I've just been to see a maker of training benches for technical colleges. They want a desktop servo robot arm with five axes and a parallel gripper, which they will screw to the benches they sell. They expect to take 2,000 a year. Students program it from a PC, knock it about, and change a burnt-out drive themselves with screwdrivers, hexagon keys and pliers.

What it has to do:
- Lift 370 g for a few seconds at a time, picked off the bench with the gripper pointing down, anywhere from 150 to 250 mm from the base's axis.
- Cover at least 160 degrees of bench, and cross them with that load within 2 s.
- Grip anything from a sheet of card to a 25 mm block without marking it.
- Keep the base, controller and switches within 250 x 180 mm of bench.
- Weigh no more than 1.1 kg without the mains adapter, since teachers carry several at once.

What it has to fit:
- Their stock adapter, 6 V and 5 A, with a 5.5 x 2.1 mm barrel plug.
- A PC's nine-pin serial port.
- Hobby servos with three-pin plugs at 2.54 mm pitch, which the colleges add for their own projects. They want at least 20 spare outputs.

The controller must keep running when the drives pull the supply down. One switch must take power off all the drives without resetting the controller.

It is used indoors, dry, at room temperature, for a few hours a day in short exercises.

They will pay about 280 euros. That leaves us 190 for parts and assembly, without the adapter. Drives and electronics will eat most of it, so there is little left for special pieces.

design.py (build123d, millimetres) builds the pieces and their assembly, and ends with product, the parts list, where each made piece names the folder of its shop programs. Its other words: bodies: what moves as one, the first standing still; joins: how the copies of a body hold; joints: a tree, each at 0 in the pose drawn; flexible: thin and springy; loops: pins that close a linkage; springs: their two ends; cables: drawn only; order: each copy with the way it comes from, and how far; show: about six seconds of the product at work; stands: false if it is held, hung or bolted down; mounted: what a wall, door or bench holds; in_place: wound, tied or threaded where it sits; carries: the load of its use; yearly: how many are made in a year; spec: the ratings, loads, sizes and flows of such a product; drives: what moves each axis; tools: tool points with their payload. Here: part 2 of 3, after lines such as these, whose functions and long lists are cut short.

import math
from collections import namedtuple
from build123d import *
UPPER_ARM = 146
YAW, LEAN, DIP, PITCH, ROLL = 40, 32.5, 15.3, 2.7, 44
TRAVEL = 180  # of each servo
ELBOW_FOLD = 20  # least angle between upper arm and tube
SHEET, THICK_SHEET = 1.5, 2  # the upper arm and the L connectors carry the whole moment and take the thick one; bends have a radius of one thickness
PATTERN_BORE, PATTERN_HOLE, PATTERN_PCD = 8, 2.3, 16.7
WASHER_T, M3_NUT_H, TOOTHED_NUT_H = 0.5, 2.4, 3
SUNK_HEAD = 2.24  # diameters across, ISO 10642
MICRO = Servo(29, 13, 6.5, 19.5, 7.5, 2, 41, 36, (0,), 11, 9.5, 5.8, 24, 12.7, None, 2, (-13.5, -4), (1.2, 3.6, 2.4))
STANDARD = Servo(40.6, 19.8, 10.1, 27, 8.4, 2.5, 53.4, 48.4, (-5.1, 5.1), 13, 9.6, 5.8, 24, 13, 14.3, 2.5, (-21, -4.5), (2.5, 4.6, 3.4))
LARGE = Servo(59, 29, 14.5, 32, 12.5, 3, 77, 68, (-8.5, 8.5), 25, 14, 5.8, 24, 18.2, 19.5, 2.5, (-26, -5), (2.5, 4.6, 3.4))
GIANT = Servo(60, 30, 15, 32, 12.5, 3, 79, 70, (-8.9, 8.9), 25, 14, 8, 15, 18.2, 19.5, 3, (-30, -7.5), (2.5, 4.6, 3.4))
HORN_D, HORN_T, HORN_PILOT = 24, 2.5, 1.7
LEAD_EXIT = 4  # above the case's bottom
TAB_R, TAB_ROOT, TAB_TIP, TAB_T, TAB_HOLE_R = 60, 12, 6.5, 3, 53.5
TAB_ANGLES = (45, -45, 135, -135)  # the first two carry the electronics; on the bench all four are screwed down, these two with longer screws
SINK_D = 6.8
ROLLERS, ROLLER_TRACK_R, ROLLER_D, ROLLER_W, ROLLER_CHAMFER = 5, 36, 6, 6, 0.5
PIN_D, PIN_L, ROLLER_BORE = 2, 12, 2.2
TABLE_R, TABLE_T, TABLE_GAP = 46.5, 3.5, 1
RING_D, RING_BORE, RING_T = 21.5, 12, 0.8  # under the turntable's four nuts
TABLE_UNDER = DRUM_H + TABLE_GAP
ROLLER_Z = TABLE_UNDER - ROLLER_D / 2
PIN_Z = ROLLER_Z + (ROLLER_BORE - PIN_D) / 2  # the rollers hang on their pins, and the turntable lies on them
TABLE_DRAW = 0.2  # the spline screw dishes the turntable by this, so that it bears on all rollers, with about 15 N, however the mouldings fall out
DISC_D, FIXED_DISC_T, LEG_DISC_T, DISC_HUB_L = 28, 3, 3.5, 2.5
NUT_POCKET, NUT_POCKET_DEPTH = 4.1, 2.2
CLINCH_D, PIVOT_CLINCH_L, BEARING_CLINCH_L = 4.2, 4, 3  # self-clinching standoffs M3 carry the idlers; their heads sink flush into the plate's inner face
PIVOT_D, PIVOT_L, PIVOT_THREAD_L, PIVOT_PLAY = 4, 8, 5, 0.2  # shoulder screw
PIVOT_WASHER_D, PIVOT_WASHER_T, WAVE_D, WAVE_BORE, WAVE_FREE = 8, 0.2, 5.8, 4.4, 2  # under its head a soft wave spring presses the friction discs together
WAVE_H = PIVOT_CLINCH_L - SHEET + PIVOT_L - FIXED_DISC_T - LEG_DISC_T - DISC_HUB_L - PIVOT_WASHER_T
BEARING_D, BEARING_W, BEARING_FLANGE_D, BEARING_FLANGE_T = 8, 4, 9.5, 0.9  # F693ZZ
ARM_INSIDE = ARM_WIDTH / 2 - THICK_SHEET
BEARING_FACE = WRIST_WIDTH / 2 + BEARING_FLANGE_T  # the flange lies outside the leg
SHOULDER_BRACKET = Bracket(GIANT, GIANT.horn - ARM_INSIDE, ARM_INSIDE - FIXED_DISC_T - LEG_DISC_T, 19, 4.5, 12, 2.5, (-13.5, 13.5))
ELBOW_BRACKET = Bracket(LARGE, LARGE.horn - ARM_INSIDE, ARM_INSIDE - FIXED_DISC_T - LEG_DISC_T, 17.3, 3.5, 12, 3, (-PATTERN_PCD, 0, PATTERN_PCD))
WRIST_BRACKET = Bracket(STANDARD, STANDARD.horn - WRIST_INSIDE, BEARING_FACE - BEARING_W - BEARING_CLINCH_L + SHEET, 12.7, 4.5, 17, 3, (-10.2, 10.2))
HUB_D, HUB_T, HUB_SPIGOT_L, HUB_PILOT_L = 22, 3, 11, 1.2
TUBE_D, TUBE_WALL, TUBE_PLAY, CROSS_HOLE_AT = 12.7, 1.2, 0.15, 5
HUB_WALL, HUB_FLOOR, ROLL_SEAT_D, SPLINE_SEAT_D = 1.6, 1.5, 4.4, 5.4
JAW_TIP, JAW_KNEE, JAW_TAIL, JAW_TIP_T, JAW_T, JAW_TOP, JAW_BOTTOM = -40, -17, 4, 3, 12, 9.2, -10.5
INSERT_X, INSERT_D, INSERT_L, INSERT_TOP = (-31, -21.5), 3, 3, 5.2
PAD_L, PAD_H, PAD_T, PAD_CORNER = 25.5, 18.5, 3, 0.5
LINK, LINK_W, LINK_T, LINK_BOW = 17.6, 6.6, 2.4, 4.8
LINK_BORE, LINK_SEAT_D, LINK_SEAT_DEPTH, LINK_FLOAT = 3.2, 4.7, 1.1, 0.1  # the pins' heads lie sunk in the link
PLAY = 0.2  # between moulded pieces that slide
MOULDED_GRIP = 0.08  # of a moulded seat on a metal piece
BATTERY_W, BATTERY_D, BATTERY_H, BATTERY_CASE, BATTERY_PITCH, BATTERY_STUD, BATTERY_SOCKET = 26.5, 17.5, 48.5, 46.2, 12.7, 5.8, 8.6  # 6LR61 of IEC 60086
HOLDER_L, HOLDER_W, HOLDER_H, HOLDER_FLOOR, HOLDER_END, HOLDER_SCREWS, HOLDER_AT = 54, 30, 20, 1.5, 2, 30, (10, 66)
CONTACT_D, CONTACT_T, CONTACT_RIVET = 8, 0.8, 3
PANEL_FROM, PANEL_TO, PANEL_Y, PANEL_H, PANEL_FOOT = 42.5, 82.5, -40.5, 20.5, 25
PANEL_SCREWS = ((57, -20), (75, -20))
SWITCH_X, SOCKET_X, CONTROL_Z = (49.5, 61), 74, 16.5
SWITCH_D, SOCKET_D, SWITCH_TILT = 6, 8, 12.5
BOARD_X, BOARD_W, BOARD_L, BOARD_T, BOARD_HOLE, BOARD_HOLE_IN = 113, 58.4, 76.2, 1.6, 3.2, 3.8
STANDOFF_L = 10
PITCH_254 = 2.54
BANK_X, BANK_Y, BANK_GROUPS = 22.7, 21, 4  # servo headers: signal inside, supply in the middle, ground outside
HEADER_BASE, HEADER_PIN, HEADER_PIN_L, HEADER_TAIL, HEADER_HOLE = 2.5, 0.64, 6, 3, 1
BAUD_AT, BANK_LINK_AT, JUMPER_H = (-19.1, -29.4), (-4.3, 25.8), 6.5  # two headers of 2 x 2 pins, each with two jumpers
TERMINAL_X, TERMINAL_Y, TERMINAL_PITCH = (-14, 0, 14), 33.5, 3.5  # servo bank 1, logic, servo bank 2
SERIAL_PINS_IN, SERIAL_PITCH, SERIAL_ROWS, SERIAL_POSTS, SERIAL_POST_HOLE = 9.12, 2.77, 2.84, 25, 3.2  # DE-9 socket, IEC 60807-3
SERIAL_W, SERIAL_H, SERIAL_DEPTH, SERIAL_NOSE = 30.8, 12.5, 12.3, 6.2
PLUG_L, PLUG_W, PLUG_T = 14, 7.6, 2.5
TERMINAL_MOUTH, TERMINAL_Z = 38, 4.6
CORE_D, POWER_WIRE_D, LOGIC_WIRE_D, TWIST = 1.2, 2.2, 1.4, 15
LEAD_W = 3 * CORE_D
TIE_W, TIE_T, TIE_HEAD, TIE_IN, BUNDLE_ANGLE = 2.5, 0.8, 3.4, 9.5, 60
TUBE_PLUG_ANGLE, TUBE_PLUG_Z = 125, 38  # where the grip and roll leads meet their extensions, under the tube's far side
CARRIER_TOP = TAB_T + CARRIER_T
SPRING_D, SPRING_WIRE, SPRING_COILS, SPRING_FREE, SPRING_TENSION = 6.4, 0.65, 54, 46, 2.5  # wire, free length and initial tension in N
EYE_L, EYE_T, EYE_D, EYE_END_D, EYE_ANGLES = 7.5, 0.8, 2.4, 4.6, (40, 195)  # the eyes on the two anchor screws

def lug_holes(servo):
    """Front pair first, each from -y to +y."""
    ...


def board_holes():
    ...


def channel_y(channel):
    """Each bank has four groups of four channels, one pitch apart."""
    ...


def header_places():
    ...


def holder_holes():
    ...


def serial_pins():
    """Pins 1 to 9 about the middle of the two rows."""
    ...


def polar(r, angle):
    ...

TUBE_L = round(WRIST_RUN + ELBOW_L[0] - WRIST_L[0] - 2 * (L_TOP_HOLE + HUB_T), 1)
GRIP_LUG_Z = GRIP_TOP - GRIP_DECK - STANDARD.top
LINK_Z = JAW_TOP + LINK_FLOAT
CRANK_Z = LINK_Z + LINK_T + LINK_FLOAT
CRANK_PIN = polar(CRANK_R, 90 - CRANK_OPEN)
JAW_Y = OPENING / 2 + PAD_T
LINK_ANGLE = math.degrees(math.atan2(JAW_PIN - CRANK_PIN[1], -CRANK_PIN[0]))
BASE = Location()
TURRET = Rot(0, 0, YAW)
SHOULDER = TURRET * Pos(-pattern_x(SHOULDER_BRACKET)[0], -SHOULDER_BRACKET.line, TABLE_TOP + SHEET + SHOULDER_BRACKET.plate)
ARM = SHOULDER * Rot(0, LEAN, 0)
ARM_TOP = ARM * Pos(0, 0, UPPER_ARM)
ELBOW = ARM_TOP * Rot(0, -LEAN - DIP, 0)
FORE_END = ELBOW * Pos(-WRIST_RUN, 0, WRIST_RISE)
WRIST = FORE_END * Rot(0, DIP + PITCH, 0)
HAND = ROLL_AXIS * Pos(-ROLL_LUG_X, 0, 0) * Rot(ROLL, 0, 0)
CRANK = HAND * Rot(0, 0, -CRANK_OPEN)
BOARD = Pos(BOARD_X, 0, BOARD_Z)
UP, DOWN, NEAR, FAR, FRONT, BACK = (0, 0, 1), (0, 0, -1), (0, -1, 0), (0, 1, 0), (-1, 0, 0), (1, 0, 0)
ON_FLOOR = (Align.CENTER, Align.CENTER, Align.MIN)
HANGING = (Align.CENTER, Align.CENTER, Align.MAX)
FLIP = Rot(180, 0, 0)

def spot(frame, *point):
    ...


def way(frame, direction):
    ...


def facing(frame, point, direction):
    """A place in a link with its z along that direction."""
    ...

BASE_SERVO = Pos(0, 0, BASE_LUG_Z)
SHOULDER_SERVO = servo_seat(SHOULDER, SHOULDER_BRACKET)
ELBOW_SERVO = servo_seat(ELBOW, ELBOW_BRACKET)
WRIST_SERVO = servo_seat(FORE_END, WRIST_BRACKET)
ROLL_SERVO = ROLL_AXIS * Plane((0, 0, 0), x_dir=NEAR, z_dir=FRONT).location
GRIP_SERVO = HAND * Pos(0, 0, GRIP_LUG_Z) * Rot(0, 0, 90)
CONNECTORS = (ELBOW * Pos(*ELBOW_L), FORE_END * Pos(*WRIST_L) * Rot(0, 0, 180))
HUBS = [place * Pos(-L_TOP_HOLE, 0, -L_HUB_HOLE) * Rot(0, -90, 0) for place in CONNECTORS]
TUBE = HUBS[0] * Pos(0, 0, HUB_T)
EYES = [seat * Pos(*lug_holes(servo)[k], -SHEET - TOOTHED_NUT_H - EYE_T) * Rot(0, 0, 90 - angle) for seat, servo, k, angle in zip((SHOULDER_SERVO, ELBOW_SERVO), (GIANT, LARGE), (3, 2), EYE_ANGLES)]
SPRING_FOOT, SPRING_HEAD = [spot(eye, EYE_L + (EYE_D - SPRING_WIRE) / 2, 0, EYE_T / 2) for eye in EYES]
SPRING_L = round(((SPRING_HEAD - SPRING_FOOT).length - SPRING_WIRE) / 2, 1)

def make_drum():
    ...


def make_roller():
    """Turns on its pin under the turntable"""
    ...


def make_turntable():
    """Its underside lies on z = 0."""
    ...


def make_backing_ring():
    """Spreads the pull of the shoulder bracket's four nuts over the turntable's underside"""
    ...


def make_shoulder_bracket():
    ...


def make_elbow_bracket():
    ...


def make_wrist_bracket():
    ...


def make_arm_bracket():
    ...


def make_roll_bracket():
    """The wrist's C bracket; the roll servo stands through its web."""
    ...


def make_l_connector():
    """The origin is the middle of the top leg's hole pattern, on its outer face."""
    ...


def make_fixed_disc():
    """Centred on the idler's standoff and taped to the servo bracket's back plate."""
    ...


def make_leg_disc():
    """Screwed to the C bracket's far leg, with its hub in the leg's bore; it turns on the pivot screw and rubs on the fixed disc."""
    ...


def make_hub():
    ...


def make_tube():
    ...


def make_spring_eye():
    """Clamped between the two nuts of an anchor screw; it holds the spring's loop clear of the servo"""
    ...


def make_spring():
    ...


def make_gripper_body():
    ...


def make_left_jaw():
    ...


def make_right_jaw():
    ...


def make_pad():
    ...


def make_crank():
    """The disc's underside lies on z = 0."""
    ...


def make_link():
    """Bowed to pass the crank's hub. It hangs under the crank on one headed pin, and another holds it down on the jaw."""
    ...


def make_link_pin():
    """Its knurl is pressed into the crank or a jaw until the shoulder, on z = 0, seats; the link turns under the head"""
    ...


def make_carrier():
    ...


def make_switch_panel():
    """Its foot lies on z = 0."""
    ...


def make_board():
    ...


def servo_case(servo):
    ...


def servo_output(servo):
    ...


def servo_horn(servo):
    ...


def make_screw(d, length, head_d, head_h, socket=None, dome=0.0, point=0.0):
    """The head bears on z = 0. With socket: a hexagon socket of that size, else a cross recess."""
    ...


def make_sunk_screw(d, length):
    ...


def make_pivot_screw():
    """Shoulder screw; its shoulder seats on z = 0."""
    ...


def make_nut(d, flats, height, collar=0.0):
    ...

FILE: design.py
def make_toothed_nut():
    """An M3 nut with a captive toothed washer: it bites the bracket, so it needs no spanner and stays tight."""
    nut = make_nut(3, 5.5, M3_NUT_H)
    with BuildPart() as toothed:
        Cylinder(3.2, TOOTHED_NUT_H - M3_NUT_H, align=ON_FLOOR)
        with PolarLocations(3.2, 9):
            Box(0.8, 0.7, 2 * TOOTHED_NUT_H, mode=Mode.SUBTRACT)
        with Locations((0, 0, TOOTHED_NUT_H - M3_NUT_H)):
            add(nut)
        Hole(1.5)
    return toothed.part


def make_ring(bore, d, height):
    with BuildPart() as ring:
        Cylinder(d / 2, height, align=ON_FLOOR)
        Hole(bore / 2)
    return ring.part


def make_bearing_outer():
    with BuildPart() as ring:
        Cylinder(BEARING_D / 2, BEARING_W, align=ON_FLOOR)
        Cylinder(BEARING_FLANGE_D / 2, BEARING_FLANGE_T, align=ON_FLOOR)
        Hole(2.25)
        with Locations((0, 0, 0), (0, 0, BEARING_W)):  # the shields lie below the faces
            Cylinder(3.4, 0.5, mode=Mode.SUBTRACT)
    return ring.part


def make_pin():
    with BuildPart() as pin:
        Cylinder(PIN_D / 2, PIN_L, align=ON_FLOOR)
        chamfer(pin.edges().filter_by(GeomType.CIRCLE), 0.2)
    return pin.part


# Toggle switch and barrel socket: they seat behind the panel on z = 0
SWITCH_BUSH, SWITCH_L, SWITCH_W, SWITCH_H, SWITCH_LEVER, SWITCH_PIVOT, SWITCH_TAGS = 9, 13.2, 7.9, 9.7, 11, 6.9, (-4.7, 0, 4.7)
SOCKET_BODY, SOCKET_H, SOCKET_BUSH, SOCKET_TAGS, TAG_L = 10.5, 11, 4.5, (-3, 3), 4.2


def make_switch_bush():
    with BuildPart() as bush:
        Box(SWITCH_L, SWITCH_W, 0.6, align=HANGING)
        Cylinder(SWITCH_D / 2, SWITCH_BUSH, align=ON_FLOOR)
        chamfer(bush.edges().group_by(Axis.Z)[-1], 0.4)
        with Locations((0, 0, SWITCH_PIVOT - 0.4 * SWITCH_D)):
            Cylinder(0.36 * SWITCH_D + 0.05, SWITCH_BUSH, align=ON_FLOOR, mode=Mode.SUBTRACT)
    return bush.part


def make_switch_case():
    with BuildPart() as case:
        with Locations((0, 0, -0.6)):
            Box(SWITCH_L - 0.4, SWITCH_W - 0.4, SWITCH_H - 0.6, align=HANGING)
        chamfer(case.edges().group_by(Axis.Z)[0], 0.5)
        with Locations(*[(x, 0, -SWITCH_H) for x in SWITCH_TAGS]):
            Box(0.8, 2, TAG_L, align=HANGING)
    return case.part


def make_switch_lever():
    with BuildPart() as lever:
        Sphere(0.36 * SWITCH_D)
        Cone(1, 1.4, SWITCH_LEVER, align=ON_FLOOR)
        with Locations((0, 0, SWITCH_LEVER)):
            Sphere(1.5)
    return lever.part


def make_socket():
    """For a 5.5 x 2.1 barrel plug."""
    with BuildPart() as socket:
        Cylinder(SOCKET_BODY / 2, SOCKET_H, align=HANGING)
        Cylinder(SOCKET_D / 2, SOCKET_BUSH, align=ON_FLOOR)
        with Locations((0, 0, SOCKET_BUSH)):
            Cylinder(2.85, 10, align=HANGING, mode=Mode.SUBTRACT)
        with Locations((0, 0, SOCKET_BUSH - 1.5)):
            Cylinder(1, 8.5, align=HANGING)
        with Locations(*[(x, 0, -SOCKET_H) for x in SOCKET_TAGS]):
            Box(0.5, 2.5, TAG_L, align=HANGING)
    return socket.part


def make_battery():
    """The logic's 9 V block; it stands on z = 0 with its plus stud at +x and its minus socket at -x."""
    with BuildPart() as battery:
        Box(BATTERY_W, BATTERY_D, BATTERY_CASE, align=ON_FLOOR)
        fillet(battery.edges().filter_by(Axis.Z), 2.2)
        chamfer(battery.edges().group_by(Axis.Z)[0] + battery.edges().group_by(Axis.Z)[-1], 0.5)
        with BuildSketch(Plane.XY.offset(BATTERY_CASE)):
            with Locations((BATTERY_PITCH / 2, 0)):
                Circle(BATTERY_STUD / 2)
            with Locations((-BATTERY_PITCH / 2, 0)):
                RegularPolygon(BATTERY_SOCKET / 2, 6)
                Circle(BATTERY_STUD / 2, mode=Mode.SUBTRACT)
        extrude(amount=BATTERY_H - BATTERY_CASE)
    return battery.part


def make_battery_holder():
    """An open clip for the 9 V block: its sides grip the case, and its end wall has the contacts and the two leads."""
    with BuildPart() as holder:
        Box(HOLDER_L, HOLDER_W, HOLDER_H, align=ON_FLOOR)
        fillet(holder.edges().filter_by(Axis.Z), 1)
        with Locations((HOLDER_L / 2 - HOLDER_END, 0, HOLDER_FLOOR)):
            Box(CONTACT_T + BATTERY_H + 0.5, BATTERY_W - MOULDED_GRIP, HOLDER_H, align=(Align.MAX, Align.CENTER, Align.MIN), mode=Mode.SUBTRACT)
        with Locations((-HOLDER_L / 4, 0, HOLDER_H)):  # room for finger and thumb
            Box(HOLDER_L / 2, HOLDER_W, 0.7 * HOLDER_H, align=HANGING, mode=Mode.SUBTRACT)
        with BuildSketch(Plane.YZ.offset(HOLDER_L / 2)):
            with Locations((0, HOLDER_FLOOR + BATTERY_D / 2)):
                with GridLocations(BATTERY_PITCH, 0, 2, 1):
                    Circle(CONTACT_RIVET / 2)
        extrude(amount=-HOLDER_END, mode=Mode.SUBTRACT)
        with Locations((0, 0, HOLDER_FLOOR)):
            with GridLocations(HOLDER_SCREWS, 0, 2, 1):
                CounterSinkHole(PATTERN_HOLE / 2, SUNK_HEAD, counter_sink_angle=90)
    return holder.part


def make_holder_contact():
    with BuildPart() as contact:
        Cylinder(CONTACT_D / 2, CONTACT_T, align=ON_FLOOR)
        Cylinder(CONTACT_RIVET / 2, CONTACT_T + HOLDER_END, align=ON_FLOOR)
        with Locations((0, 0, CONTACT_T + HOLDER_END)):
            Cylinder(0.8 * CONTACT_RIVET, CONTACT_T, align=ON_FLOOR)
    return contact.part


def make_header(columns, rows):
    """The bar of a pin header, 2.54 pitch; it stands on z = 0."""
    with BuildPart() as bar:
        Box(columns * PITCH_254, rows * PITCH_254, HEADER_BASE, align=ON_FLOOR)
        chamfer(bar.edges().filter_by(Axis.Z), 0.3)
        with Locations((0, 0, -HEADER_TAIL)):
            with GridLocations(PITCH_254, PITCH_254, columns, rows):
                Box(HEADER_PIN, HEADER_PIN, HEADER_TAIL + HEADER_BASE + HEADER_PIN_L, align=ON_FLOOR)
    return bar.part


def make_jumper():
    with BuildPart() as jumper:
        Box(2 * PITCH_254 - 0.1, PITCH_254 - 0.2, JUMPER_H, align=ON_FLOOR)
        chamfer(jumper.edges().group_by(Axis.Z)[-1], 0.3)
        with GridLocations(PITCH_254, 0, 2, 1):
            Box(HEADER_PIN - 0.04, HEADER_PIN, JUMPER_H, align=ON_FLOOR, mode=Mode.SUBTRACT)  # the contact grips the pins
    return jumper.part


def make_plug():
    """Three-way servo plug, 2.54 pitch, keyed by two bevels."""
    with BuildPart() as plug:
        Box(PLUG_W, PLUG_T, PLUG_L, align=ON_FLOOR)
        chamfer(plug.edges().filter_by(Axis.Z).group_by(Axis.Y)[0], 0.5)
        with GridLocations(PITCH_254, 0, 3, 1):
            Box(HEADER_PIN - 0.04, HEADER_PIN, HEADER_PIN_L + 0.5, align=ON_FLOOR, mode=Mode.SUBTRACT)  # the contacts grip the pins
    return plug.part


def make_extension_socket():
    """The extension lead's end; its three pins stand up into a servo plug."""
    with BuildPart() as socket:
        Box(PLUG_W, PLUG_T, PLUG_L, align=HANGING)
        chamfer(socket.edges().filter_by(Axis.Z).group_by(Axis.Y)[0] + socket.edges().group_by(Axis.Z)[-1], 0.3)
        with GridLocations(PITCH_254, 0, 3, 1):
            Box(HEADER_PIN, HEADER_PIN, HEADER_PIN_L, align=ON_FLOOR)
    return socket.part


def cable_tie(bundle, head):
    """Drawn tight round the bundle's section, and cut off at its head."""
    with BuildPart() as tie:
        with BuildSketch():
            add(offset(bundle, TIE_T, mode=Mode.PRIVATE))
        extrude(amount=TIE_W / 2, both=True)
        with Locations(head):
            Box(TIE_HEAD, TIE_HEAD, TIE_HEAD + 0.8, align=(Align.MIN, Align.CENTER, Align.CENTER))
        with BuildSketch():
            add(bundle)
        extrude(amount=TIE_HEAD, both=True, mode=Mode.SUBTRACT)
    return tie.part


def make_tube_tie():
    top = TUBE_D / 2 + LEAD_W + 0.3
    with BuildSketch() as bundle:
        Circle(TUBE_D / 2)
        touch = math.degrees(math.atan2(LEAD_W / 2, top) + math.acos(TUBE_D / 2 / math.hypot(top, LEAD_W / 2)))
        Polygon(polar(TUBE_D / 2, -touch), (top, -LEAD_W / 2), (top, LEAD_W / 2), polar(TUBE_D / 2, touch), align=None)
    return cable_tie(bundle.sketch, Rot(0, 0, -110) * Pos(TUBE_D / 2 + 0.2, 0))


def make_lead_tie(depth):
    with BuildSketch() as bundle:
        RectangleRounded(2 * LEAD_W + 0.2, depth, 0.5)
    return cable_tie(bundle.sketch, Pos(LEAD_W + 0.3, 0))


def d_outline(width, height):
    with BuildSketch() as outline:
        Trapezoid(width, height, 80, rotation=180)
        fillet(outline.vertices(), height / 3.2)
    return outline.sketch


def make_serial_body():
    """Housing, insulator and pins of the DE-9 socket. The origin lies on the board, between the rows of pins."""
    face, insulator = Plane((0, -SERIAL_PINS_IN, SERIAL_H / 2), x_dir=BACK, z_dir=NEAR), d_outline(16.4, 7)
    with BuildPart() as body:
        with Locations((0, SERIAL_DEPTH / 2 - SERIAL_PINS_IN, 0)):
            Box(SERIAL_W, SERIAL_DEPTH, 2.5, align=ON_FLOOR)
            Box(SERIAL_POSTS - 6, SERIAL_DEPTH, SERIAL_H - 1.5, align=ON_FLOOR)
        with BuildSketch(face):
            Rectangle(SERIAL_W, SERIAL_H)
            with GridLocations(SERIAL_POSTS, 0, 2, 1):
                Circle(1.5, mode=Mode.SUBTRACT)
        extrude(amount=-2.5)
        with BuildSketch(face):
            add(insulator)
            with Locations(*serial_pins()):
                Circle(0.65, mode=Mode.SUBTRACT)
        extrude(amount=SERIAL_NOSE + 0.2)
        with Locations(*serial_pins()):
            Cylinder(0.35, HEADER_TAIL, align=HANGING)
        with GridLocations(SERIAL_POSTS, 0, 2, 1):
            Cylinder(SERIAL_POST_HOLE / 2 - 0.1, HEADER_TAIL, align=HANGING)
    return body.part


def make_serial_shell():
    face, insulator = Plane((0, -SERIAL_PINS_IN, SERIAL_H / 2), x_dir=BACK, z_dir=NEAR), d_outline(16.4, 7)
    with BuildPart() as shell:
        with BuildSketch(face):
            RectangleRounded(SERIAL_W, SERIAL_H, 1)
        extrude(amount=0.6)
        with BuildSketch(face):
            add(offset(insulator, 0.5, mode=Mode.PRIVATE))
        extrude(amount=SERIAL_NOSE)
        with BuildSketch(face):
            with GridLocations(SERIAL_POSTS, 0, 2, 1):
                RegularPolygon(2.4, 6, major_radius=False)
        extrude(amount=5)
        with BuildSketch(face):
            add(insulator)
            with GridLocations(SERIAL_POSTS, 0, 2, 1):
                Circle(1.4)
        extrude(amount=SERIAL_NOSE, mode=Mode.SUBTRACT)
    return shell.part


# Where the fasteners and small pieces go

def lugs(seat, servo, z, flip=False):
    return [seat * Pos(x, y, z) * Rot(180 * flip, 0, 0) for x, y in lug_holes(servo)]


def pair(frame, along_x=True):
    """Two opposite holes of the bracket pattern."""
    return [frame * Rot(0, 0, 0 if along_x else 90) * Pos(side * PATTERN_PCD / 2, 0, 0) for side in (-1, 1)]


ARM_SERVOS = ((SHOULDER_SERVO, GIANT), (ELBOW_SERVO, LARGE), (WRIST_SERVO, STANDARD))
LUG_WASHERS = [place for seat, servo in (*ARM_SERVOS, (ROLL_SERVO, MICRO)) for place in lugs(seat, servo, servo.lug_t)]
LUG_NUTS = [place for seat, servo in (*ARM_SERVOS, (ROLL_SERVO, MICRO)) for place in lugs(seat, servo, -SHEET, flip=True)]
LUG_HEADS = [place * Pos(0, 0, WASHER_T) for place in LUG_WASHERS]
ANCHORS = (3, 6)  # the lug screws that carry the springs' eyes
HORNS = (SHOULDER_SERVO * Rot(0, 0, -LEAN), ELBOW_SERVO * Rot(0, 0, -LEAN - DIP), WRIST_SERVO * Rot(0, 0, -DIP - PITCH))
IDLERS = [facing(frame, (0, bracket.back, 0), FAR) for frame, bracket in ((SHOULDER, SHOULDER_BRACKET), (ELBOW, ELBOW_BRACKET), (FORE_END, WRIST_BRACKET))]
PIVOTS = [place * Pos(0, 0, PIVOT_CLINCH_L - SHEET) for place in IDLERS[:2]]
LEG_DISCS = [frame * Pos(0, ARM_INSIDE - LEG_DISC_T, 0) * Rot(-90, 0, 0) for frame in (ARM, ARM_TOP)]
BEARING = facing(FORE_END, (0, BEARING_FACE, 0), FAR)
TABLE = TURRET * Pos(0, 0, TABLE_UNDER)
WEBS = ARM * Pos(0, 0, UPPER_ARM / 2)
ROLLER_SEATS = [Rot(0, 0, 180 + 360 * k / ROLLERS) * Pos(ROLLER_TRACK_R, 0, ROLLER_Z) * Rot(0, 90, 0) for k in range(ROLLERS)]
SWITCHES = [Plane((x, PANEL_Y + SHEET, CONTROL_Z), x_dir=UP, z_dir=NEAR).location for x in SWITCH_X]
SOCKET = Plane((SOCKET_X, PANEL_Y + SHEET, CONTROL_Z), x_dir=UP, z_dir=NEAR).location
JAWS = (HAND * Pos(0, -JAW_Y, 0), HAND * Pos(0, JAW_Y, 0))
JAW_MID_Z = (JAW_TOP + JAW_BOTTOM) / 2
LINKS = [HAND * Rot(0, 0, turn) * Pos(*CRANK_PIN, LINK_Z) * Rot(0, 0, LINK_ANGLE) for turn in (180, 0)]
LINK_PINS = [place * seat for place in LINKS for seat in (Pos(0, 0, LINK_T + LINK_FLOAT) * FLIP, Pos(LINK, 0, -LINK_FLOAT))]
SPRING_LINE = Plane(SPRING_FOOT, x_dir=way(ARM, FAR), z_dir=SPRING_HEAD - SPRING_FOOT).location
SPRINGS = [SPRING_LINE * Pos(0, 0, k * (SPRING_L + SPRING_WIRE)) for k in range(2)]
SERIAL = BOARD * Pos(0, SERIAL_PINS_IN - BOARD_L / 2, BOARD_T)
PLUGS = [BOARD * Pos(-BANK_X, channel_y(channel), BOARD_T + HEADER_BASE) for channel in range(6)]
JUMPER_HEADERS = [BOARD * Pos(x, y, BOARD_T) for x, y in (BAUD_AT, BANK_LINK_AT)]
HOLDER = Pos(*HOLDER_AT, CARRIER_TOP)
BATTERY = HOLDER * Plane((HOLDER_L / 2 - HOLDER_END - CONTACT_T - BATTERY_H, 0, HOLDER_FLOOR + BATTERY_D / 2), x_dir=NEAR, z_dir=BACK).location
CONTACTS = [BATTERY * Pos(side * BATTERY_PITCH / 2, 0, BATTERY_H) for side in (1, -1)]


def headings(points):
    """Which way a cable runs at each of its points."""
    chords = [(Vector(b) - Vector(a)).normalized() for a, b in zip(points, points[1:])]
    return [(a + b).normalized() for a, b in zip([chords[0], *chords], [*chords, chords[-1]])]


def stations(*points):
    """Places on a free run of leads: z along it, x to the outside of its bow, y toward the near side."""
    return [Plane(point, x_dir=along.cross(Vector(FAR)), z_dir=along).location for point, along in zip(points, headings(points))]


# The tied bundle hangs in a bow from the elbow to the board; the shoulder's lead is folded once and tied
BOW = stations((108, 80, 211), (123, 84, 203), (136, 89, 189), (147, 95, 159), (157, 98, 129), (162, 94, 96), (157, 78, 58), (146, 63, 45), (131, 47, 48), (114, 33, 53), (99, 21, 54), (92, 14, 45))
FOLD = stations((58, 60, 76), (78, 56, 69), (91, 53, 66.5))[1]
TUBE_TIES = [TUBE * Pos(0, 0, z) * Rot(0, 0, BUNDLE_ANGLE) * FLIP for z in (TUBE_L - TIE_IN, TIE_IN)]
# Where a lead meets an extension: the elbow's, the roll's second, the wrist's, the grip's and the roll's first; z points back to the servo
EXTENSIONS = [BOW[5] * Pos(4.6, 0, 14) * Rot(0, 0, 65) * FLIP, BOW[6] * Pos(1.2, 0, 4) * Rot(0, 0, 90) * FLIP, BOW[1] * Pos(-1.5, 0, -6) * Rot(0, 0, 65) * FLIP,
              *[TUBE * Rot(0, 0, TUBE_PLUG_ANGLE) * Pos(TUBE_D / 2 + (PLUG_T + 2 * PLAY) * (layer + 0.5), 0, TUBE_PLUG_Z) * Rot(0, 0, 90) for layer in (0, 1)]]

if __name__ == "__main__":
    standard_case, standard_output = servo_case(STANDARD), servo_output(STANDARD)
    arm_bracket, connector, hub, roller, pin, link, pad, spring = make_arm_bracket(), make_l_connector(), make_hub(), make_roller(), make_pin(), make_link(), make_pad(), make_spring()
    fixed_disc, leg_disc, spring_eye, link_pin, pivot_screw = make_fixed_disc(), make_leg_disc(), make_spring_eye(), make_link_pin(), make_pivot_screw()
    pan_m2 = {length: make_screw(2, length, 4, 1.6, dome=0.9) for length in (5, 6, 8)}
    pan_m3 = {length: make_screw(3, length, 5.6, 2.4, dome=1.3) for length in (6, 8, 10)}
    button_m3 = make_screw(3, 8, 5.7, 1.65, socket=2, dome=1.4)
    cap_m3 = {length: make_screw(3, length, 5.5, 3, socket=2.5) for length in (6, 14)}
    tapping = {length: make_screw(2.9, length, 5.5, 2.4, dome=1.1, point=1.1) for length in (8, 9.5)}
    horn_tapping, spline_screw, sunk_screw = make_screw(2.2, 6.5, 4.2, 1.8, dome=0.8, point=0.9), make_screw(2.5, 6, 5, 2.1, dome=1.1), make_sunk_screw(3, 10)
    toothed_nut, holder_screw, holder_contact = make_toothed_nut(), make_sunk_screw(2, 6), make_holder_contact()
    nut_m2, nut_m3, lock_nut, standoff = make_nut(2, 4, 1.6), make_nut(3, 5.5, M3_NUT_H), make_nut(3, 5.5, M3_NUT_H, 1.6), make_nut(3, 5.5, STANDOFF_L)
    washer, insert, pivot_washer, pivot_standoff = make_ring(3.2, 7, WASHER_T), make_ring(2, INSERT_D, INSERT_L), make_ring(PIVOT_D + 0.1, PIVOT_WASHER_D, PIVOT_WASHER_T), make_ring(3, CLINCH_D, PIVOT_CLINCH_L)
    wave_washer = make_ring(WAVE_BORE, WAVE_D, WAVE_H)
    switch_bush, switch_case, switch_lever, switch_nut, switch_washer = make_switch_bush(), make_switch_case(), make_switch_lever(), make_nut(SWITCH_D, 8, 2), make_ring(6.2, 10.5, WASHER_T)
    header, jumper_header, jumper, plug, extension_socket = make_header(3, 4), make_header(2, 2), make_jumper(), make_plug(), make_extension_socket()
    tube_tie, bow_tie, wide_tie = make_tube_tie(), make_lead_tie(LEAD_W + 0.2), make_lead_tie(PLUG_W)
    assembly = Compound(children=[
        BASE * make_drum(),  # Drum-1
        *[Pos(0, 0, PIN_Z - ROLLER_Z) * seat * Pos(0, 0, -PIN_L / 2) * pin for seat in ROLLER_SEATS],  # Roller pin
        *[seat * roller for seat in ROLLER_SEATS],  # Roller
        BASE_SERVO * standard_case,  # Base servo-1
        BASE_SERVO * TURRET * standard_output,  # Base servo output-1
        *[place * tapping[9.5] for place in lugs(BASE_SERVO, STANDARD, 0, flip=True)],  # Base servo screw
        TABLE * make_turntable(),  # Turntable-1
        TABLE * Pos(0, 0, -RING_T) * make_backing_ring(),  # Backing ring-1
        SHOULDER * make_shoulder_bracket(),  # Shoulder bracket-1
        *[place * pan_m2[8] for along in (True, False) for place in pair(TABLE * Pos(0, 0, TABLE_T + SHEET), along)],  # Turntable screw
        *[place * nut_m2 for along in (True, False) for place in pair(TABLE * Pos(0, 0, -RING_T) * FLIP, along)],  # Bracket nut
        SHOULDER_SERVO * servo_case(GIANT),  # Shoulder servo-1
        HORNS[0] * servo_output(GIANT),  # Shoulder servo output-1
        HORNS[0] * servo_horn(GIANT),  # Shoulder horn-1

        HORNS[0] * Pos(0, 0, GIANT.horn) * pan_m3[6],  # Shoulder spline screw-1
        ARM * arm_bracket,  # Arm bracket-1
        ARM_TOP * Rot(0, 180, 0) * arm_bracket,  # Arm bracket-2
        *[place * pan_m2[8] for place in pair(WEBS * Pos(0, 0, THICK_SHEET), False)],  # Web screw
        *[place * nut_m2 for place in pair(WEBS * Pos(0, 0, -THICK_SHEET) * FLIP, False)],  # Bracket nut
        *[place * fixed_disc for place in IDLERS[:2]],  # Fixed disc
        *[place * leg_disc for place in LEG_DISCS],  # Leg disc
        *[place * pan_m2[5] for disc in LEG_DISCS for place in pair(disc * Pos(0, 0, LEG_DISC_T + THICK_SHEET), False)],  # Disc screw
        *[place * Rot(0, 0, 90) * nut_m2 for disc in LEG_DISCS for place in pair(disc * Pos(0, 0, NUT_POCKET_DEPTH) * FLIP, False)],  # Disc nut
        *[place * Pos(0, 0, -SHEET) * pivot_standoff for place in IDLERS[:2]],  # Pivot standoff
        *[place * pivot_screw for place in PIVOTS],  # Pivot screw
        *[place * Pos(0, 0, FIXED_DISC_T + LEG_DISC_T + DISC_HUB_L) * pivot_washer for place in IDLERS[:2]],  # Pivot washer
        *[place * Pos(0, 0, FIXED_DISC_T + LEG_DISC_T + DISC_HUB_L + PIVOT_WASHER_T) * wave_washer for place in IDLERS[:2]],  # Wave washer
        ELBOW * make_elbow_bracket(),  # Elbow bracket-1
        ELBOW_SERVO * servo_case(LARGE),  # Elbow servo-1
        HORNS[1] * servo_output(LARGE),  # Elbow servo output-1
        HORNS[1] * servo_horn(LARGE),  # Elbow horn-1
        *[place * connector for place in CONNECTORS],  # L connector
        *[place * pan_m2[6] for top in CONNECTORS for place in pair(top)],  # Connector screw
        *[place * nut_m2 for top in CONNECTORS for place in pair(top * Pos(0, 0, -SHEET - THICK_SHEET) * FLIP)],  # Bracket nut
        *[place * hub for place in HUBS],  # Hub
        *[place * pan_m2[5] for face in HUBS for place in pair(face * Pos(0, 0, -THICK_SHEET) * FLIP)],  # Hub screw
        TUBE * make_tube(),  # Tube-1
        *[facing(TUBE, (0, TUBE_D / 2, z), FAR) * button_m3 for z in (CROSS_HOLE_AT, TUBE_L - CROSS_HOLE_AT)],  # Tube screw
        FORE_END * make_wrist_bracket(),  # Wrist bracket-1
        WRIST_SERVO * standard_case,  # Wrist servo-1
        HORNS[2] * standard_output,  # Wrist servo output-1
        HORNS[2] * servo_horn(STANDARD),  # Wrist horn-1
        IDLERS[2] * Pos(0, 0, -SHEET) * make_ring(3, CLINCH_D, BEARING_CLINCH_L),  # Bearing standoff-1
        BEARING * FLIP * make_ring(3, 4.4, BEARING_W),  # Bearing inner ring-1
        BEARING * FLIP * make_bearing_outer(),  # Bearing outer ring-1
        BEARING * make_ring(3, 6, WASHER_T),  # Shim-1
        BEARING * Pos(0, 0, WASHER_T) * button_m3,  # Bearing screw-1
        WRIST * Rot(0, -90, 0) * make_roll_bracket(),  # Roll bracket-1
        ROLL_SERVO * servo_case(MICRO),  # Roll servo-1
        ROLL_SERVO * Rot(0, 0, -ROLL) * servo_output(MICRO),  # Roll servo output-1
        *[place * washer for place in LUG_WASHERS],  # Lug washer
        *[place * toothed_nut for place in LUG_NUTS],  # Lug nut
        *[place * pan_m3[10] for k, place in enumerate(LUG_HEADS[:8]) if k not in ANCHORS],  # Lug screw
        *[place * pan_m3[8] for place in LUG_HEADS[8:12]],  # Wrist lug screw
        *[place * pan_m3[8] for place in LUG_HEADS[12:]],  # Roll lug screw
        *[LUG_HEADS[k] * cap_m3[14] for k in ANCHORS],  # Anchor screw
        *[place * spring_eye for place in EYES],  # Spring eye
        *[LUG_NUTS[k] * Pos(0, 0, TOOTHED_NUT_H + EYE_T) * lock_nut for k in ANCHORS],  # Anchor nut
        *[place * spring for place in SPRINGS],  # Spring
        *[place * horn_tapping for horn, (_, servo), leg in zip(HORNS, ARM_SERVOS, (THICK_SHEET, THICK_SHEET, SHEET)) for place in pair(horn * Pos(0, 0, servo.horn + leg), False)],  # Horn screw
        BASE_SERVO * Pos(0, 0, STANDARD.spline + TABLE_DRAW + HUB_FLOOR) * spline_screw,  # Spline screw-1
        HORNS[1] * Pos(0, 0, LARGE.horn) * spline_screw,  # Spline screw-2
        HORNS[2] * Pos(0, 0, STANDARD.horn) * spline_screw,  # Spline screw-3
        GRIP_SERVO * Pos(0, 0, STANDARD.spline + HUB_FLOOR) * spline_screw,  # Spline screw-4
        HAND * make_gripper_body(),  # Gripper body-1
        ROLL_SERVO * Pos(0, 0, MICRO.spline + HUB_FLOOR) * pan_m2[6],  # Roll spline screw-1
        GRIP_SERVO * standard_case,  # Grip servo-1
        CRANK * Pos(0, 0, GRIP_LUG_Z) * standard_output,  # Grip servo output-1
        *[place * tapping[8] for place in lugs(GRIP_SERVO, STANDARD, 0, flip=True)[:2]],  # Grip servo screw
        CRANK * Pos(0, 0, CRANK_Z) * make_crank(),  # Crank-1
        *[place * link for place in LINKS],  # Link
        *[place * link_pin for place in LINK_PINS],  # Link pin
        JAWS[0] * make_left_jaw(),  # Left jaw-1
        JAWS[1] * make_right_jaw(),  # Right jaw-1
        *[place * Pos(JAW_TIP + PAD_L / 2, 0, JAW_MID_Z) * Rot(side * 90, 0, 0) * pad for place, side in zip(JAWS, (-1, 1))],  # Pad
        *[facing(place, (x, side * (INSERT_TOP - INSERT_L), JAW_MID_Z), (0, side, 0)) * insert for place, side in zip(JAWS, (-1, 1)) for x in INSERT_X],  # Insert
        Pos(0, 0, TAB_T) * make_carrier(),  # Carrier-1
        *[Pos(*polar(TAB_HOLE_R, angle), (SINK_D - 3 * SUNK_HEAD) / 2) * FLIP * sunk_screw for angle in TAB_ANGLES[:2]],  # Tab screw
        *[Pos(*polar(TAB_HOLE_R, angle), CARRIER_TOP) * lock_nut for angle in TAB_ANGLES[:2]],  # Tab nut
        HOLDER * make_battery_holder(),  # Battery holder-1
        *[place * holder_contact for place in CONTACTS],  # Holder contact
        BATTERY * make_battery(),  # Battery-1
        *[Pos(x, y, CARRIER_TOP + HOLDER_FLOOR) * holder_screw for x, y in holder_holes()],  # Holder screw
        *[Pos(x, y, TAB_T) * FLIP * nut_m2 for x, y in holder_holes()],  # Holder nut
        Pos(0, 0, CARRIER_TOP) * make_switch_panel(),  # Switch panel-1
        *[Pos(x, y, TAB_T) * FLIP * button_m3 for x, y in (*PANEL_SCREWS, *[(BOARD_X + x, y) for x, y in board_holes()])],  # Carrier screw
        *[Pos(x, y, CARRIER_TOP + SHEET) * nut_m3 for x, y in PANEL_SCREWS],  # Panel nut
        *[place * switch_bush for place in SWITCHES],  # Switch bush
        *[place * switch_case for place in SWITCHES],  # Switch case
        *[place * Pos(0, 0, SWITCH_PIVOT) * Rot(0, -SWITCH_TILT, 0) * switch_lever for place in SWITCHES],  # Switch lever
        *[place * Pos(0, 0, SHEET) * switch_washer for place in SWITCHES],  # Switch washer
        *[place * Pos(0, 0, SHEET + WASHER_T) * switch_nut for place in SWITCHES],  # Switch nut
        SOCKET * make_socket(),  # Power socket-1
        SOCKET * Pos(0, 0, SHEET) * make_nut(SOCKET_D, 10, 2),  # Socket nut-1
        *[BOARD * Pos(x, y, -STANDOFF_L) * standoff for x, y in board_holes()],  # Standoff
        BOARD * make_board(),  # Board-1
        *[BOARD * Pos(x, y, BOARD_T) * header for x, y in header_places()],  # Servo header
        *[place * jumper_header for place in JUMPER_HEADERS],  # Jumper header
        *[place * Pos(0, side * PITCH_254 / 2, HEADER_BASE) * jumper for place in JUMPER_HEADERS for side in (-1, 1)],  # Jumper
        SERIAL * make_serial_body(),  # Serial socket-1
        SERIAL * make_serial_shell(),  # Serial shell-1
        *[place * plug for place in (*PLUGS, *EXTENSIONS)],  # Servo plug
        *[place * extension_socket for place in EXTENSIONS],  # Extension socket
        *[place * tube_tie for place in TUBE_TIES],  # Tube tie
        *[BOW[k] * bow_tie for k in (2, 4)],  # Bundle tie
        *[place * wide_tie for place in (BOW[6], FOLD * Rot(0, 0, 180))],  # Wide tie
        *[BOARD * Pos(x, y, BOARD_T) * cap_m3[6] for x, y in board_holes()],  # Board screw
    ])


def copies(name, *numbers):
    return [f"{name}-{k}" for k in numbers]


def run(name, first, last):
    return copies(name, *range(first, last + 1))


def made(name, material, finish, **more):
    return {name: {"folder": name.lower().replace(" ", "_"), "material": material, "finish": finish, **more}}


def thread(d, pitch, z0, z1, male=False, x=0, y=0):
    return {"male": male, "d": d, "pitch": pitch, "from": [x, y, z0], "to": [x, y, z1]}


def servo_unit(name, sold_as, servo, grams, output):
    pitch = {2: 0.4, 2.5: 0.45, 3: 0.5}[servo.screw]
    return {f"{name} servo": {"bought": sold_as, "material": "PA6-GF30", "finish": "black plastic", "grams": grams - 1},
            f"{name} servo output": {"bought": sold_as, "material": output, "finish": "white plastic" if output == "PA6" else "brass", "grams": 1, "threads": [thread(servo.screw, pitch, servo.spline, servo.spline - 6)]}}


def hinge(name, on, moves, frame, axis, travel=None, **more):
    return {"name": name, "type": "hinge", "on": on, "moves": moves, "at": spot(frame, 0, 0, 0), "axis": way(frame, axis), **({"range": travel} if travel else {}), **more}


def about(centre):
    """A servo's whole travel, when its middle lies that far from the pose."""
    return [centre - TRAVEL / 2, centre + TRAVEL / 2]


def put(names, frame=None, direction=None, travel=20):
    step = {"put": [names] if isinstance(names, str) else names}
    return step | {"from": way(frame, direction), "travel": travel} if frame else step


def led(names, frame, *moves):
    return {"put": names, "path": [way(frame, move) for move in moves]}


def group(name, *steps):
    return {"group": name, "steps": list(steps)}


def servo_parts(name):
    return [f"{name} servo-1", f"{name} servo output-1"]


def bolted(seat, first, screws, nut_path=((0, 0, -45),)):
    """Washer, screw and nut of each lug hole."""
    return [step for k, screw in enumerate(screws, first) for step in (put(f"Lug washer-{k}", seat, UP, 35), put(screw, seat, UP, 35), led([f"Lug nut-{k}"], seat, *nut_path))]


def idler(k):
    """What closes the far side of the shoulder (1) or the elbow (2), once the fork stands over it."""
    return [put(f"{name}-{k}", ARM, FAR) for name in ("Pivot washer", "Wave washer", "Pivot screw")]


# Leads. A stop is a point of a lead on a body, with the lead's heading, the step from core to core, and its twist in radians a millimetre.
Stop = namedtuple("Stop", "body at heading across spin")
RIGHT, LEFT = BACK, FRONT


def square_to(along, side):
    return (side - along * side.dot(along)).normalized()


def stop(body, frame, point, heading=UP, across=RIGHT, pitch=CORE_D):
    along = way(frame, heading).normalized()
    return Stop(body, spot(frame, *point), along, square_to(along, way(frame, across)) * pitch, 0)


def twisted(*stops):
    """The same way with whole turns of twist between the stops."""
    quarters = []
    for a, b in zip(stops, stops[1:]):
        reach = (b.at - a.at).length / 3
        curve = Edge.make_bezier(a.at, a.at + a.heading * reach, b.at - b.heading * reach, b.at)
        count = 4 * max(1, round(curve.length / TWIST))
        for k in range(count):
            t, along = k / count, curve % (k / count)
            side = square_to(along, a.across * (1 - t) + b.across * t).rotate(Axis((0, 0, 0), along), 90 * k)
            quarters.append(Stop(a.body if t < 0.5 else b.body, curve @ t, along, side * CORE_D, math.pi / 2 * count / curve.length))
    return [*quarters, stops[-1]._replace(spin=quarters[-1].spin)]


def lead(*stops):
    """A servo's three cores: ground, supply and pulse."""
    return [{"d": CORE_D, "finish": finish, "through": [[s.body, s.at + s.across * k, (s.heading + s.heading.cross(s.across) * k * s.spin).normalized()] for s in stops]}
            for k, finish in ((-1, BLACK), (0, RED), (1, YELLOW))]


def wire(finish, d, *points, leaves=FAR):
    """A power wire from a tag to a tag or terminal that it meets from the back."""
    return {"d": d, "finish": finish, "through": [["base", point, along] for point, along in zip(points, [leaves, *headings(points)[1:-1], NEAR])]}


def boot(body, seat, servo, across=FAR):
    return stop(body, seat, (-servo.near - servo.boot[0], 0, LEAD_EXIT - servo.down), FRONT, across)


def plugged(channel):
    return stop("base", PLUGS[channel], (0, 0, PLUG_L), DOWN, RIGHT, PITCH_254)


def through_gap(frame, bracket, y):
    """Flat between a servo and the plate above it."""
    servo = bracket.servo
    return [stop("forearm", frame, (x, y, (servo.width / 2 + bracket.plate) / 2), BACK, FAR) for x in (2 - servo.near, servo.length - servo.near - 2)]


def tied(end, layer):
    """In the tie at the tube's wrist end (0) or elbow end (1), and beside the L connector there. Layer 0 lies on the tube."""
    tie, (r, y, side) = TUBE_TIES[end], ((14.6, -1.5, -1), (15.5, 0, 1))[end]
    return [stop("forearm", tie, point, UP, NEAR) for point in ((TUBE_D / 2 + CORE_D * (layer + 0.55), 0, 0), (r + CORE_D * layer, y, side * (TIE_IN + HUB_T + 0.5)))][::side]


def onto_the_tube(layer):
    return [*through_gap(FORE_END, WRIST_BRACKET, 8 + 3.8 * layer), *tied(0, layer)]


def off_the_tube(layer):
    return [*tied(1, layer), *through_gap(ELBOW, ELBOW_BRACKET, 11.6 + 3.8 * layer)]


def round_the_tube(end, layer):
    """Half way between that tie and the plugs under the tube."""
    tie_z, side = ((TUBE_L - TIE_IN, 1), (TIE_IN, -1))[end]
    frame = TUBE * Rot(0, 0, (BUNDLE_ANGLE + TUBE_PLUG_ANGLE) / 2)
    return stop("forearm", frame, (TUBE_D / 2 + CORE_D * (1 + 1.5 * layer), 0, (tie_z + TUBE_PLUG_Z + side * PLUG_L) / 2), (0, 0.4 * side, -1), FAR)


def under_the_plug(layer):
    """The grip's and the roll's extension pass inside the wrist's plug, behind the elbow."""
    return [stop("forearm", BOW[k], (x - CORE_D * layer, 0, 0), UP, FAR) for k, x in ((0, -2.6), (1, -5))]


def down_the_bow(layer):
    """The flat leads, layer -1, 0 or 1 of three, from the first tie to the second; they turn over on the way."""
    inside, aside = -LEAD_W / 2, CORE_D * layer
    return [stop("forearm", BOW[2], (inside - aside, 0, 0), UP, FAR), stop("upper arm", BOW[3], (inside - 1 - aside, 0, 0), UP, FAR), stop("upper arm", BOW[4], (inside, aside, 0))]


def to_the_board(layer, channel):
    return [*[stop("base", BOW[k], (0, CORE_D * layer * spread, 0)) for k, spread in ((8, 1), (9, 1.1), (10, 1.5))], plugged(channel)]


def extension(k):
    """Where a servo's lead enters its plug, and where the extension leaves its socket."""
    return [stop(("base", "base", "upper arm", "forearm", "forearm")[k], EXTENSIONS[k], (0, 0, z), DOWN, RIGHT, PITCH_254) for z in (PLUG_L, -PLUG_L)]


def terminal(k, plus):
    return spot(BOARD, TERMINAL_X[k] + (0.5 if plus else -0.5) * TERMINAL_PITCH, TERMINAL_MOUTH, TERMINAL_Z)


RED, YELLOW = "#d8232a plastic", "#f2d23c plastic"
SWITCH_IN, SWITCH_OUT = [[spot(place, x, 0, -SWITCH_H - TAG_L) for place in SWITCHES] for x in SWITCH_TAGS[1:]]
SOCKET_MINUS, SOCKET_PLUS = [spot(SOCKET, x, 0, -SOCKET_H - TAG_L) for x in SOCKET_TAGS]
BATTERY_PLUS, BATTERY_MINUS = [spot(place, 0, 0, HOLDER_END + 2 * CONTACT_T) for place in CONTACTS]
SHOULDER_NAME = "hobby servo quarter scale, case 60 long, lug holes 70 apart, 152 g, two ball bearings, 6 V, 2.42 N m, lead 300"
ELBOW_NAME = "hobby servo large 110 g, resin gears, ball bearing, 6 V, 1.29 N m, lead 300"
WRIST_NAME = "hobby servo standard 55 g, metal gears, two ball bearings, 6 V, 0.94 N m, lead 300"
SWITCH_NAME = "toggle switch M6, on-on, SPDT, 3 A 250 V AC, 5 A 28 V DC"
HOLDER_NAME = "clip holder for a 9 V battery, 54 x 30 x 20, with two leads"
SERIAL_NAME = "D-sub socket DE-9, right angle, for a board"
BEARING_NAME = "flanged ball bearing F693ZZ 3 x 8 x 4"
ALU, BLACK_ALU, BLACK, ZINC, BLACK_STEEL = "aluminium 5052-H32", "#302f38 anodised", "black plastic", "zinc steel", "blackened steel"
FOLDED = 90 - LEAN - DIP - ELBOW_FOLD

product = {
    "name": "Desktop servo robot arm",
    "yearly": 2000,
    "pieces": {
        **made("Drum", "ABS", BLACK), **made("Turntable", "ABS", BLACK), **made("Roller", "acetal (POM)", BLACK), **made("Backing ring", "stainless steel 304", "stainless steel"),
        **made("Shoulder bracket", ALU, BLACK_ALU), **made("Elbow bracket", ALU, BLACK_ALU), **made("Wrist bracket", ALU, BLACK_ALU),
        **made("Arm bracket", ALU, BLACK_ALU), **made("Roll bracket", ALU, BLACK_ALU), **made("L connector", ALU, BLACK_ALU),
        **made("Spring eye", "stainless steel 304", "stainless steel"), **made("Fixed disc", "PC", BLACK), **made("Leg disc", "acetal (POM)", BLACK),
        **made("Hub", "aluminium 6061-T6", "aluminium"), **made("Tube", "aluminium 6061-T6", "aluminium"), **made("Spring", "spring steel", ZINC),
        **made("Gripper body", "acetal (POM)", BLACK), **made("Left jaw", "ABS", BLACK), **made("Right jaw", "ABS", BLACK),
        **made("Crank", "ABS", BLACK), **made("Link", "acetal (POM)", BLACK), **made("Link pin", "cold-heading steel C10C", BLACK_STEEL), **made("Pad", "foam", "#a9a9b0 foam"),
        **made("Carrier", "PC", BLACK), **made("Switch panel", ALU, BLACK_ALU), **made("Board", "FR4", "green plastic"),
        **servo_unit("Base", "hobby servo standard 45 g, resin gears, ball bearing, 6 V, 0.59 N m, lead 300", STANDARD, 45, "PA6"),
        **servo_unit("Shoulder", SHOULDER_NAME, GIANT, 150, "PA6"),
        **servo_unit("Elbow", ELBOW_NAME, LARGE, 108, "PA6"),
        **servo_unit("Wrist", WRIST_NAME, STANDARD, 53, "brass"),
        **servo_unit("Roll", "hobby servo micro 19 g, nylon gears, ball bearing, 6 V, 0.34 N m, lead 250", MICRO, 19, "PA6"),
        **servo_unit("Grip", "hobby servo standard 45 g, nylon gears, plain bush, 6 V, 0.40 N m, lead 300", STANDARD, 45.5, "PA6"),
        **{f"{name} horn": {"bought": f"round servo horn {HORN_D}, nylon, {servo.teeth} teeth on {servo.spline_d}, packed with the servo", "material": "PA6", "finish": "white plastic", "grams": 2}
           for name, servo in (("Shoulder", GIANT), ("Elbow", LARGE), ("Wrist", STANDARD))},
        **{name: {"bought": sold_as, "finish": finish} for name, sold_as, finish in (
            ("Roller pin", "ISO2338 2x12", "stainless steel"), ("Base servo screw", "TAPPING 2.9x9.5", ZINC), ("Grip servo screw", "TAPPING 2.9x8", ZINC),
            ("Horn screw", "TAPPING 2.2x6.5", BLACK_STEEL), ("Spline screw", "ISO7045 M2.5x6", "steel"), ("Shoulder spline screw", "ISO7045 M3x6", "steel"),
            ("Roll spline screw", "ISO7045 M2x6", "steel"), ("Turntable screw", "ISO7045 M2x8", BLACK_STEEL), ("Web screw", "ISO7045 M2x8", BLACK_STEEL),
            ("Connector screw", "ISO7045 M2x6", BLACK_STEEL), ("Hub screw", "ISO7045 M2x5", BLACK_STEEL), ("Disc screw", "ISO7045 M2x5", BLACK_STEEL), ("Disc nut", "ISO4032 M2", BLACK_STEEL),
            ("Bracket nut", "ISO4032 M2", BLACK_STEEL), ("Holder screw", "ISO10642 M2x6", BLACK_STEEL), ("Holder nut", "ISO4032 M2", BLACK_STEEL),
            ("Pivot standoff", "STANDOFF M3x4", ZINC), ("Bearing standoff", "STANDOFF M3x3", ZINC), ("Bearing screw", "ISO7380 M3x8", BLACK_STEEL), ("Tube screw", "ISO7380 M3x8", BLACK_STEEL),
            ("Lug screw", "ISO7045 M3x10", ZINC), ("Wrist lug screw", "ISO7045 M3x8", ZINC), ("Roll lug screw", "ISO7045 M3x8", BLACK_STEEL), ("Lug washer", "ISO7089 M3", ZINC),
            ("Anchor screw", "ISO4762 M3x14", BLACK_STEEL), ("Anchor nut", "ISO10511 M3", ZINC), ("Tab screw", "ISO10642 M3x10", BLACK_STEEL), ("Tab nut", "ISO10511 M3", BLACK_STEEL),
            ("Carrier screw", "ISO7380 M3x8", BLACK_STEEL), ("Panel nut", "ISO4032 M3", ZINC), ("Board screw", "ISO4762 M3x6", BLACK_STEEL))},
        "Lug nut": {"bought": "nut M3 with captive toothed washer (K-lock), 5.5 across flats", "material": "steel", "finish": ZINC, "threads": [thread(3, 0.5, TOOTHED_NUT_H - M3_NUT_H, TOOTHED_NUT_H)]},
        "Pivot screw": {"bought": "shoulder screw 4 x 8, M3, 12.9", "material": "steel", "finish": BLACK_STEEL, "threads": [thread(3, 0.5, 0, -PIVOT_THREAD_L, male=True)]},
        "Pivot washer": {"bought": f"shim ring {PIVOT_D} x {PIVOT_WASHER_D} x {PIVOT_WASHER_T}, steel, DIN 988", "material": "steel", "finish": "steel"},
        "Wave washer": {"bought": f"wave spring washer, crest to crest, for shaft {PIVOT_D} and bore 6, {WAVE_FREE} mm free, 11 N/mm, 12 N at 0.95, solid 0.6", "material": "stainless spring steel", "finish": "steel"},
        "Insert": {"bought": "knurled brass heat-set insert M2 x 3", "material": "brass", "finish": "brass", "threads": [thread(2, 0.4, 0, INSERT_L)]},
        "Shim": {"bought": "shim ring 3 x 6 x 0.5, steel, DIN 988", "material": "steel", "finish": "steel"},
        "Bearing inner ring": {"bought": BEARING_NAME, "material": "bearing steel", "finish": "steel", "grams": 0.3},
        "Bearing outer ring": {"bought": BEARING_NAME, "material": "bearing steel", "finish": "steel", "grams": 0.6},
        "Standoff": {"bought": "hexagon standoff M3 x 10, female-female, 5.5 across flats, nylon", "material": "PA6", "finish": BLACK, "grams": 0.25, "threads": [thread(3, 0.5, 0, STANDOFF_L)]},
        "Servo header": {"bought": "pin header 3x4, 2.54 mm pitch, straight, gold plated, 5 A a pin", "material": "bronze pins in PBT", "finish": "#3c3428 plastic", "grams": 0.7},
        "Jumper header": {"bought": "pin header 2x2, 2.54 mm pitch, straight", "material": "brass pins in PBT", "finish": BLACK, "grams": 0.25},
        "Jumper": {"bought": "jumper, 2.54 mm pitch, 3 A", "material": "PBT", "finish": BLACK, "grams": 0.1},
        "Servo plug": {"bought": "servo plug, 3 ways, 2.54 mm pitch, crimped, gold contacts, 5 A", "material": "PA66", "finish": BLACK, "grams": 0.4},
        "Extension socket": {"bought": "servo extension socket, 3 pins, 2.54 mm pitch, crimped, gold contacts, 5 A", "material": "PA66", "finish": BLACK, "grams": 0.5},
        "Battery": {"bought": "alkaline block battery 6LR61, 9 V, 550 mAh", "material": "steel case with cells", "finish": "dark grey paint", "grams": 46},
        "Battery holder": {"bought": HOLDER_NAME, "material": "PP", "finish": BLACK, "grams": 6},
        "Holder contact": {"bought": HOLDER_NAME, "material": "steel", "finish": "nickel plated", "grams": 0.5},
        **{name: {"bought": "cable tie 2.5 x 100", "material": "PA66", "finish": BLACK, "flexible": True} for name in ("Tube tie", "Bundle tie", "Wide tie")},
        "Serial socket": {"bought": SERIAL_NAME, "material": "PBT", "finish": BLACK, "grams": 5},
        "Serial shell": {"bought": SERIAL_NAME, "material": "steel", "finish": "nickel plated", "grams": 4},
        "Switch bush": {"bought": SWITCH_NAME, "material": "brass", "finish": "nickel plated", "grams": 1.7, "threads": [thread(SWITCH_D, 0.75, 0.5, SWITCH_BUSH, male=True)]},
        "Switch case": {"bought": SWITCH_NAME, "material": "thermoset plastic", "finish": "#d02020 plastic", "grams": 1.4},
        "Switch lever": {"bought": SWITCH_NAME, "material": "brass", "finish": "chrome", "grams": 0.9},
        "Switch washer": {"bought": "panel washer 6.2 x 10.5 x 0.5", "material": "steel", "finish": "nickel plated"},
        "Switch nut": {"bought": "thin panel nut M6x0.75, hexagon 8, 2 thick, brass", "material": "brass", "finish": "nickel plated", "threads": [thread(SWITCH_D, 0.75, 0, 2)]},
        "Power socket": {"bought": "DC barrel socket, panel 5.5 x 2.1, M8, 12 V 5 A", "material": "brass", "finish": "nickel plated", "grams": 4, "threads": [thread(SOCKET_D, 0.75, 0.3, SOCKET_BUSH, male=True)]},
        "Socket nut": {"bought": "thin panel nut M8x0.75, hexagon 10, 2 thick, brass", "material": "brass", "finish": "nickel plated", "threads": [thread(SOCKET_D, 0.75, 0, 2)]},
    },
    "bodies": {
        "base": ["Drum-1"],
        "turret": ["Turntable-1", "Backing ring-1", "Base servo output-1", "Spline screw-1", "Shoulder bracket-1", *run("Turntable screw", 1, 4), *run("Bracket nut", 1, 4), "Shoulder servo-1",
                   "Fixed disc-1", "Pivot standoff-1", "Pivot screw-1", "Pivot washer-1", "Wave washer-1", *run("Lug washer", 1, 4), *run("Lug nut", 1, 4), *run("Lug screw", 1, 3), "Anchor screw-1", "Spring eye-1", "Anchor nut-1"],
        "upper arm": [*run("Arm bracket", 1, 2), *run("Web screw", 1, 2), *run("Bracket nut", 5, 6), *run("Leg disc", 1, 2), *run("Disc screw", 1, 4), *run("Disc nut", 1, 4), *run("Horn screw", 1, 4),
                      "Shoulder servo output-1", "Shoulder horn-1", "Shoulder spline screw-1", "Elbow servo output-1", "Elbow horn-1", "Spline screw-2", "Bundle tie-2", "Servo plug-9", "Extension socket-3", *run("Spring", 1, 2)],
        "forearm": ["Tube-1", "Elbow bracket-1", "Elbow servo-1", "Fixed disc-2", "Pivot standoff-2", "Pivot screw-2", "Pivot washer-2", "Wave washer-2", *run("L connector", 1, 2),
                    *run("Connector screw", 1, 4), *run("Hub screw", 1, 4), *run("Bracket nut", 7, 10), *run("Hub", 1, 2), *run("Tube screw", 1, 2), "Wrist bracket-1", "Wrist servo-1",
                    "Bearing standoff-1", "Bearing inner ring-1", "Shim-1", "Bearing screw-1", *run("Lug washer", 5, 12), *run("Lug nut", 5, 12), *run("Lug screw", 4, 6), *run("Wrist lug screw", 1, 4),
                    "Anchor screw-2", "Spring eye-2", "Anchor nut-2", *run("Tube tie", 1, 2), "Bundle tie-1", *run("Servo plug", 10, 11), *run("Extension socket", 4, 5)],
        "wrist": ["Roll bracket-1", "Wrist servo output-1", "Wrist horn-1", "Spline screw-3", *run("Horn screw", 5, 6), "Bearing outer ring-1", "Roll servo-1",
                  *run("Lug washer", 13, 14), *run("Lug nut", 13, 14), *run("Roll lug screw", 1, 2)],
        "hand": ["Gripper body-1", "Roll servo output-1", "Roll spline screw-1", "Grip servo-1", *run("Grip servo screw", 1, 2)],
        "crank": ["Crank-1", "Grip servo output-1", "Spline screw-4", *copies("Link pin", 1, 3)],
        "left link": ["Link-1"], "right link": ["Link-2"],
        "left jaw": ["Left jaw-1", "Pad-1", "Link pin-2", *run("Insert", 1, 2)], "right jaw": ["Right jaw-1", "Pad-2", "Link pin-4", *run("Insert", 3, 4)],
        **{f"roller {k}": [f"Roller-{k}"] for k in range(1, ROLLERS + 1)},
        "servo lever": ["Switch lever-1"], "logic lever": ["Switch lever-2"],
    },
    # The roller pins lie captive under the turntable. Screws that run in plain nuts or tapped metal have a dry nylon patch; liquid thread lock would craze the ABS
    "joins": [
        ["Fixed disc-1", "Shoulder bracket-1", "glue"], ["Fixed disc-2", "Elbow bracket-1", "glue"], ["Bearing outer ring-1", "Roll bracket-1", "press"],
        *[[standoff, f"{name} bracket-1", "press"] for standoff, name in (("Pivot standoff-1", "Shoulder"), ("Pivot standoff-2", "Elbow"), ("Bearing standoff-1", "Wrist"))],
        *[[f"Link pin-{k}", name, "press"] for k, name in enumerate(("Crank-1", "Left jaw-1", "Crank-1", "Right jaw-1"), 1)],
        ["Battery-1", "Battery holder-1", "clamp"], *[[f"Jumper-{k}", f"Jumper header-{(k + 1) // 2}", "press"] for k in range(1, 5)],
        ["Pad-1", "Left jaw-1", "glue"], ["Pad-2", "Right jaw-1", "glue"],
        *[[f"Insert-{k}", "Left jaw-1" if k < 3 else "Right jaw-1", "press"] for k in range(1, 5)],
        *[[name, "Board-1", "solder"] for name in (*run("Servo header", 1, 8), *run("Jumper header", 1, 2), "Serial socket-1")], ["Serial shell-1", "Serial socket-1", "crimp"],
        *[[f"Servo plug-{6 + k}", f"Extension socket-{k}", "press"] for k in range(1, len(EXTENSIONS) + 1)], *[[name, "Tube-1", "tie"] for name in run("Tube tie", 1, 2)], ["Wide tie-1", "Servo plug-8", "tie"],
        *[[f"Servo plug-{channel + 1}", f"Servo header-{channel // 4 + 1}", "press"] for channel in range(6)],
        *[[name, "Drum-1", "press"] for name in run("Roller pin", 1, ROLLERS)],
    ],
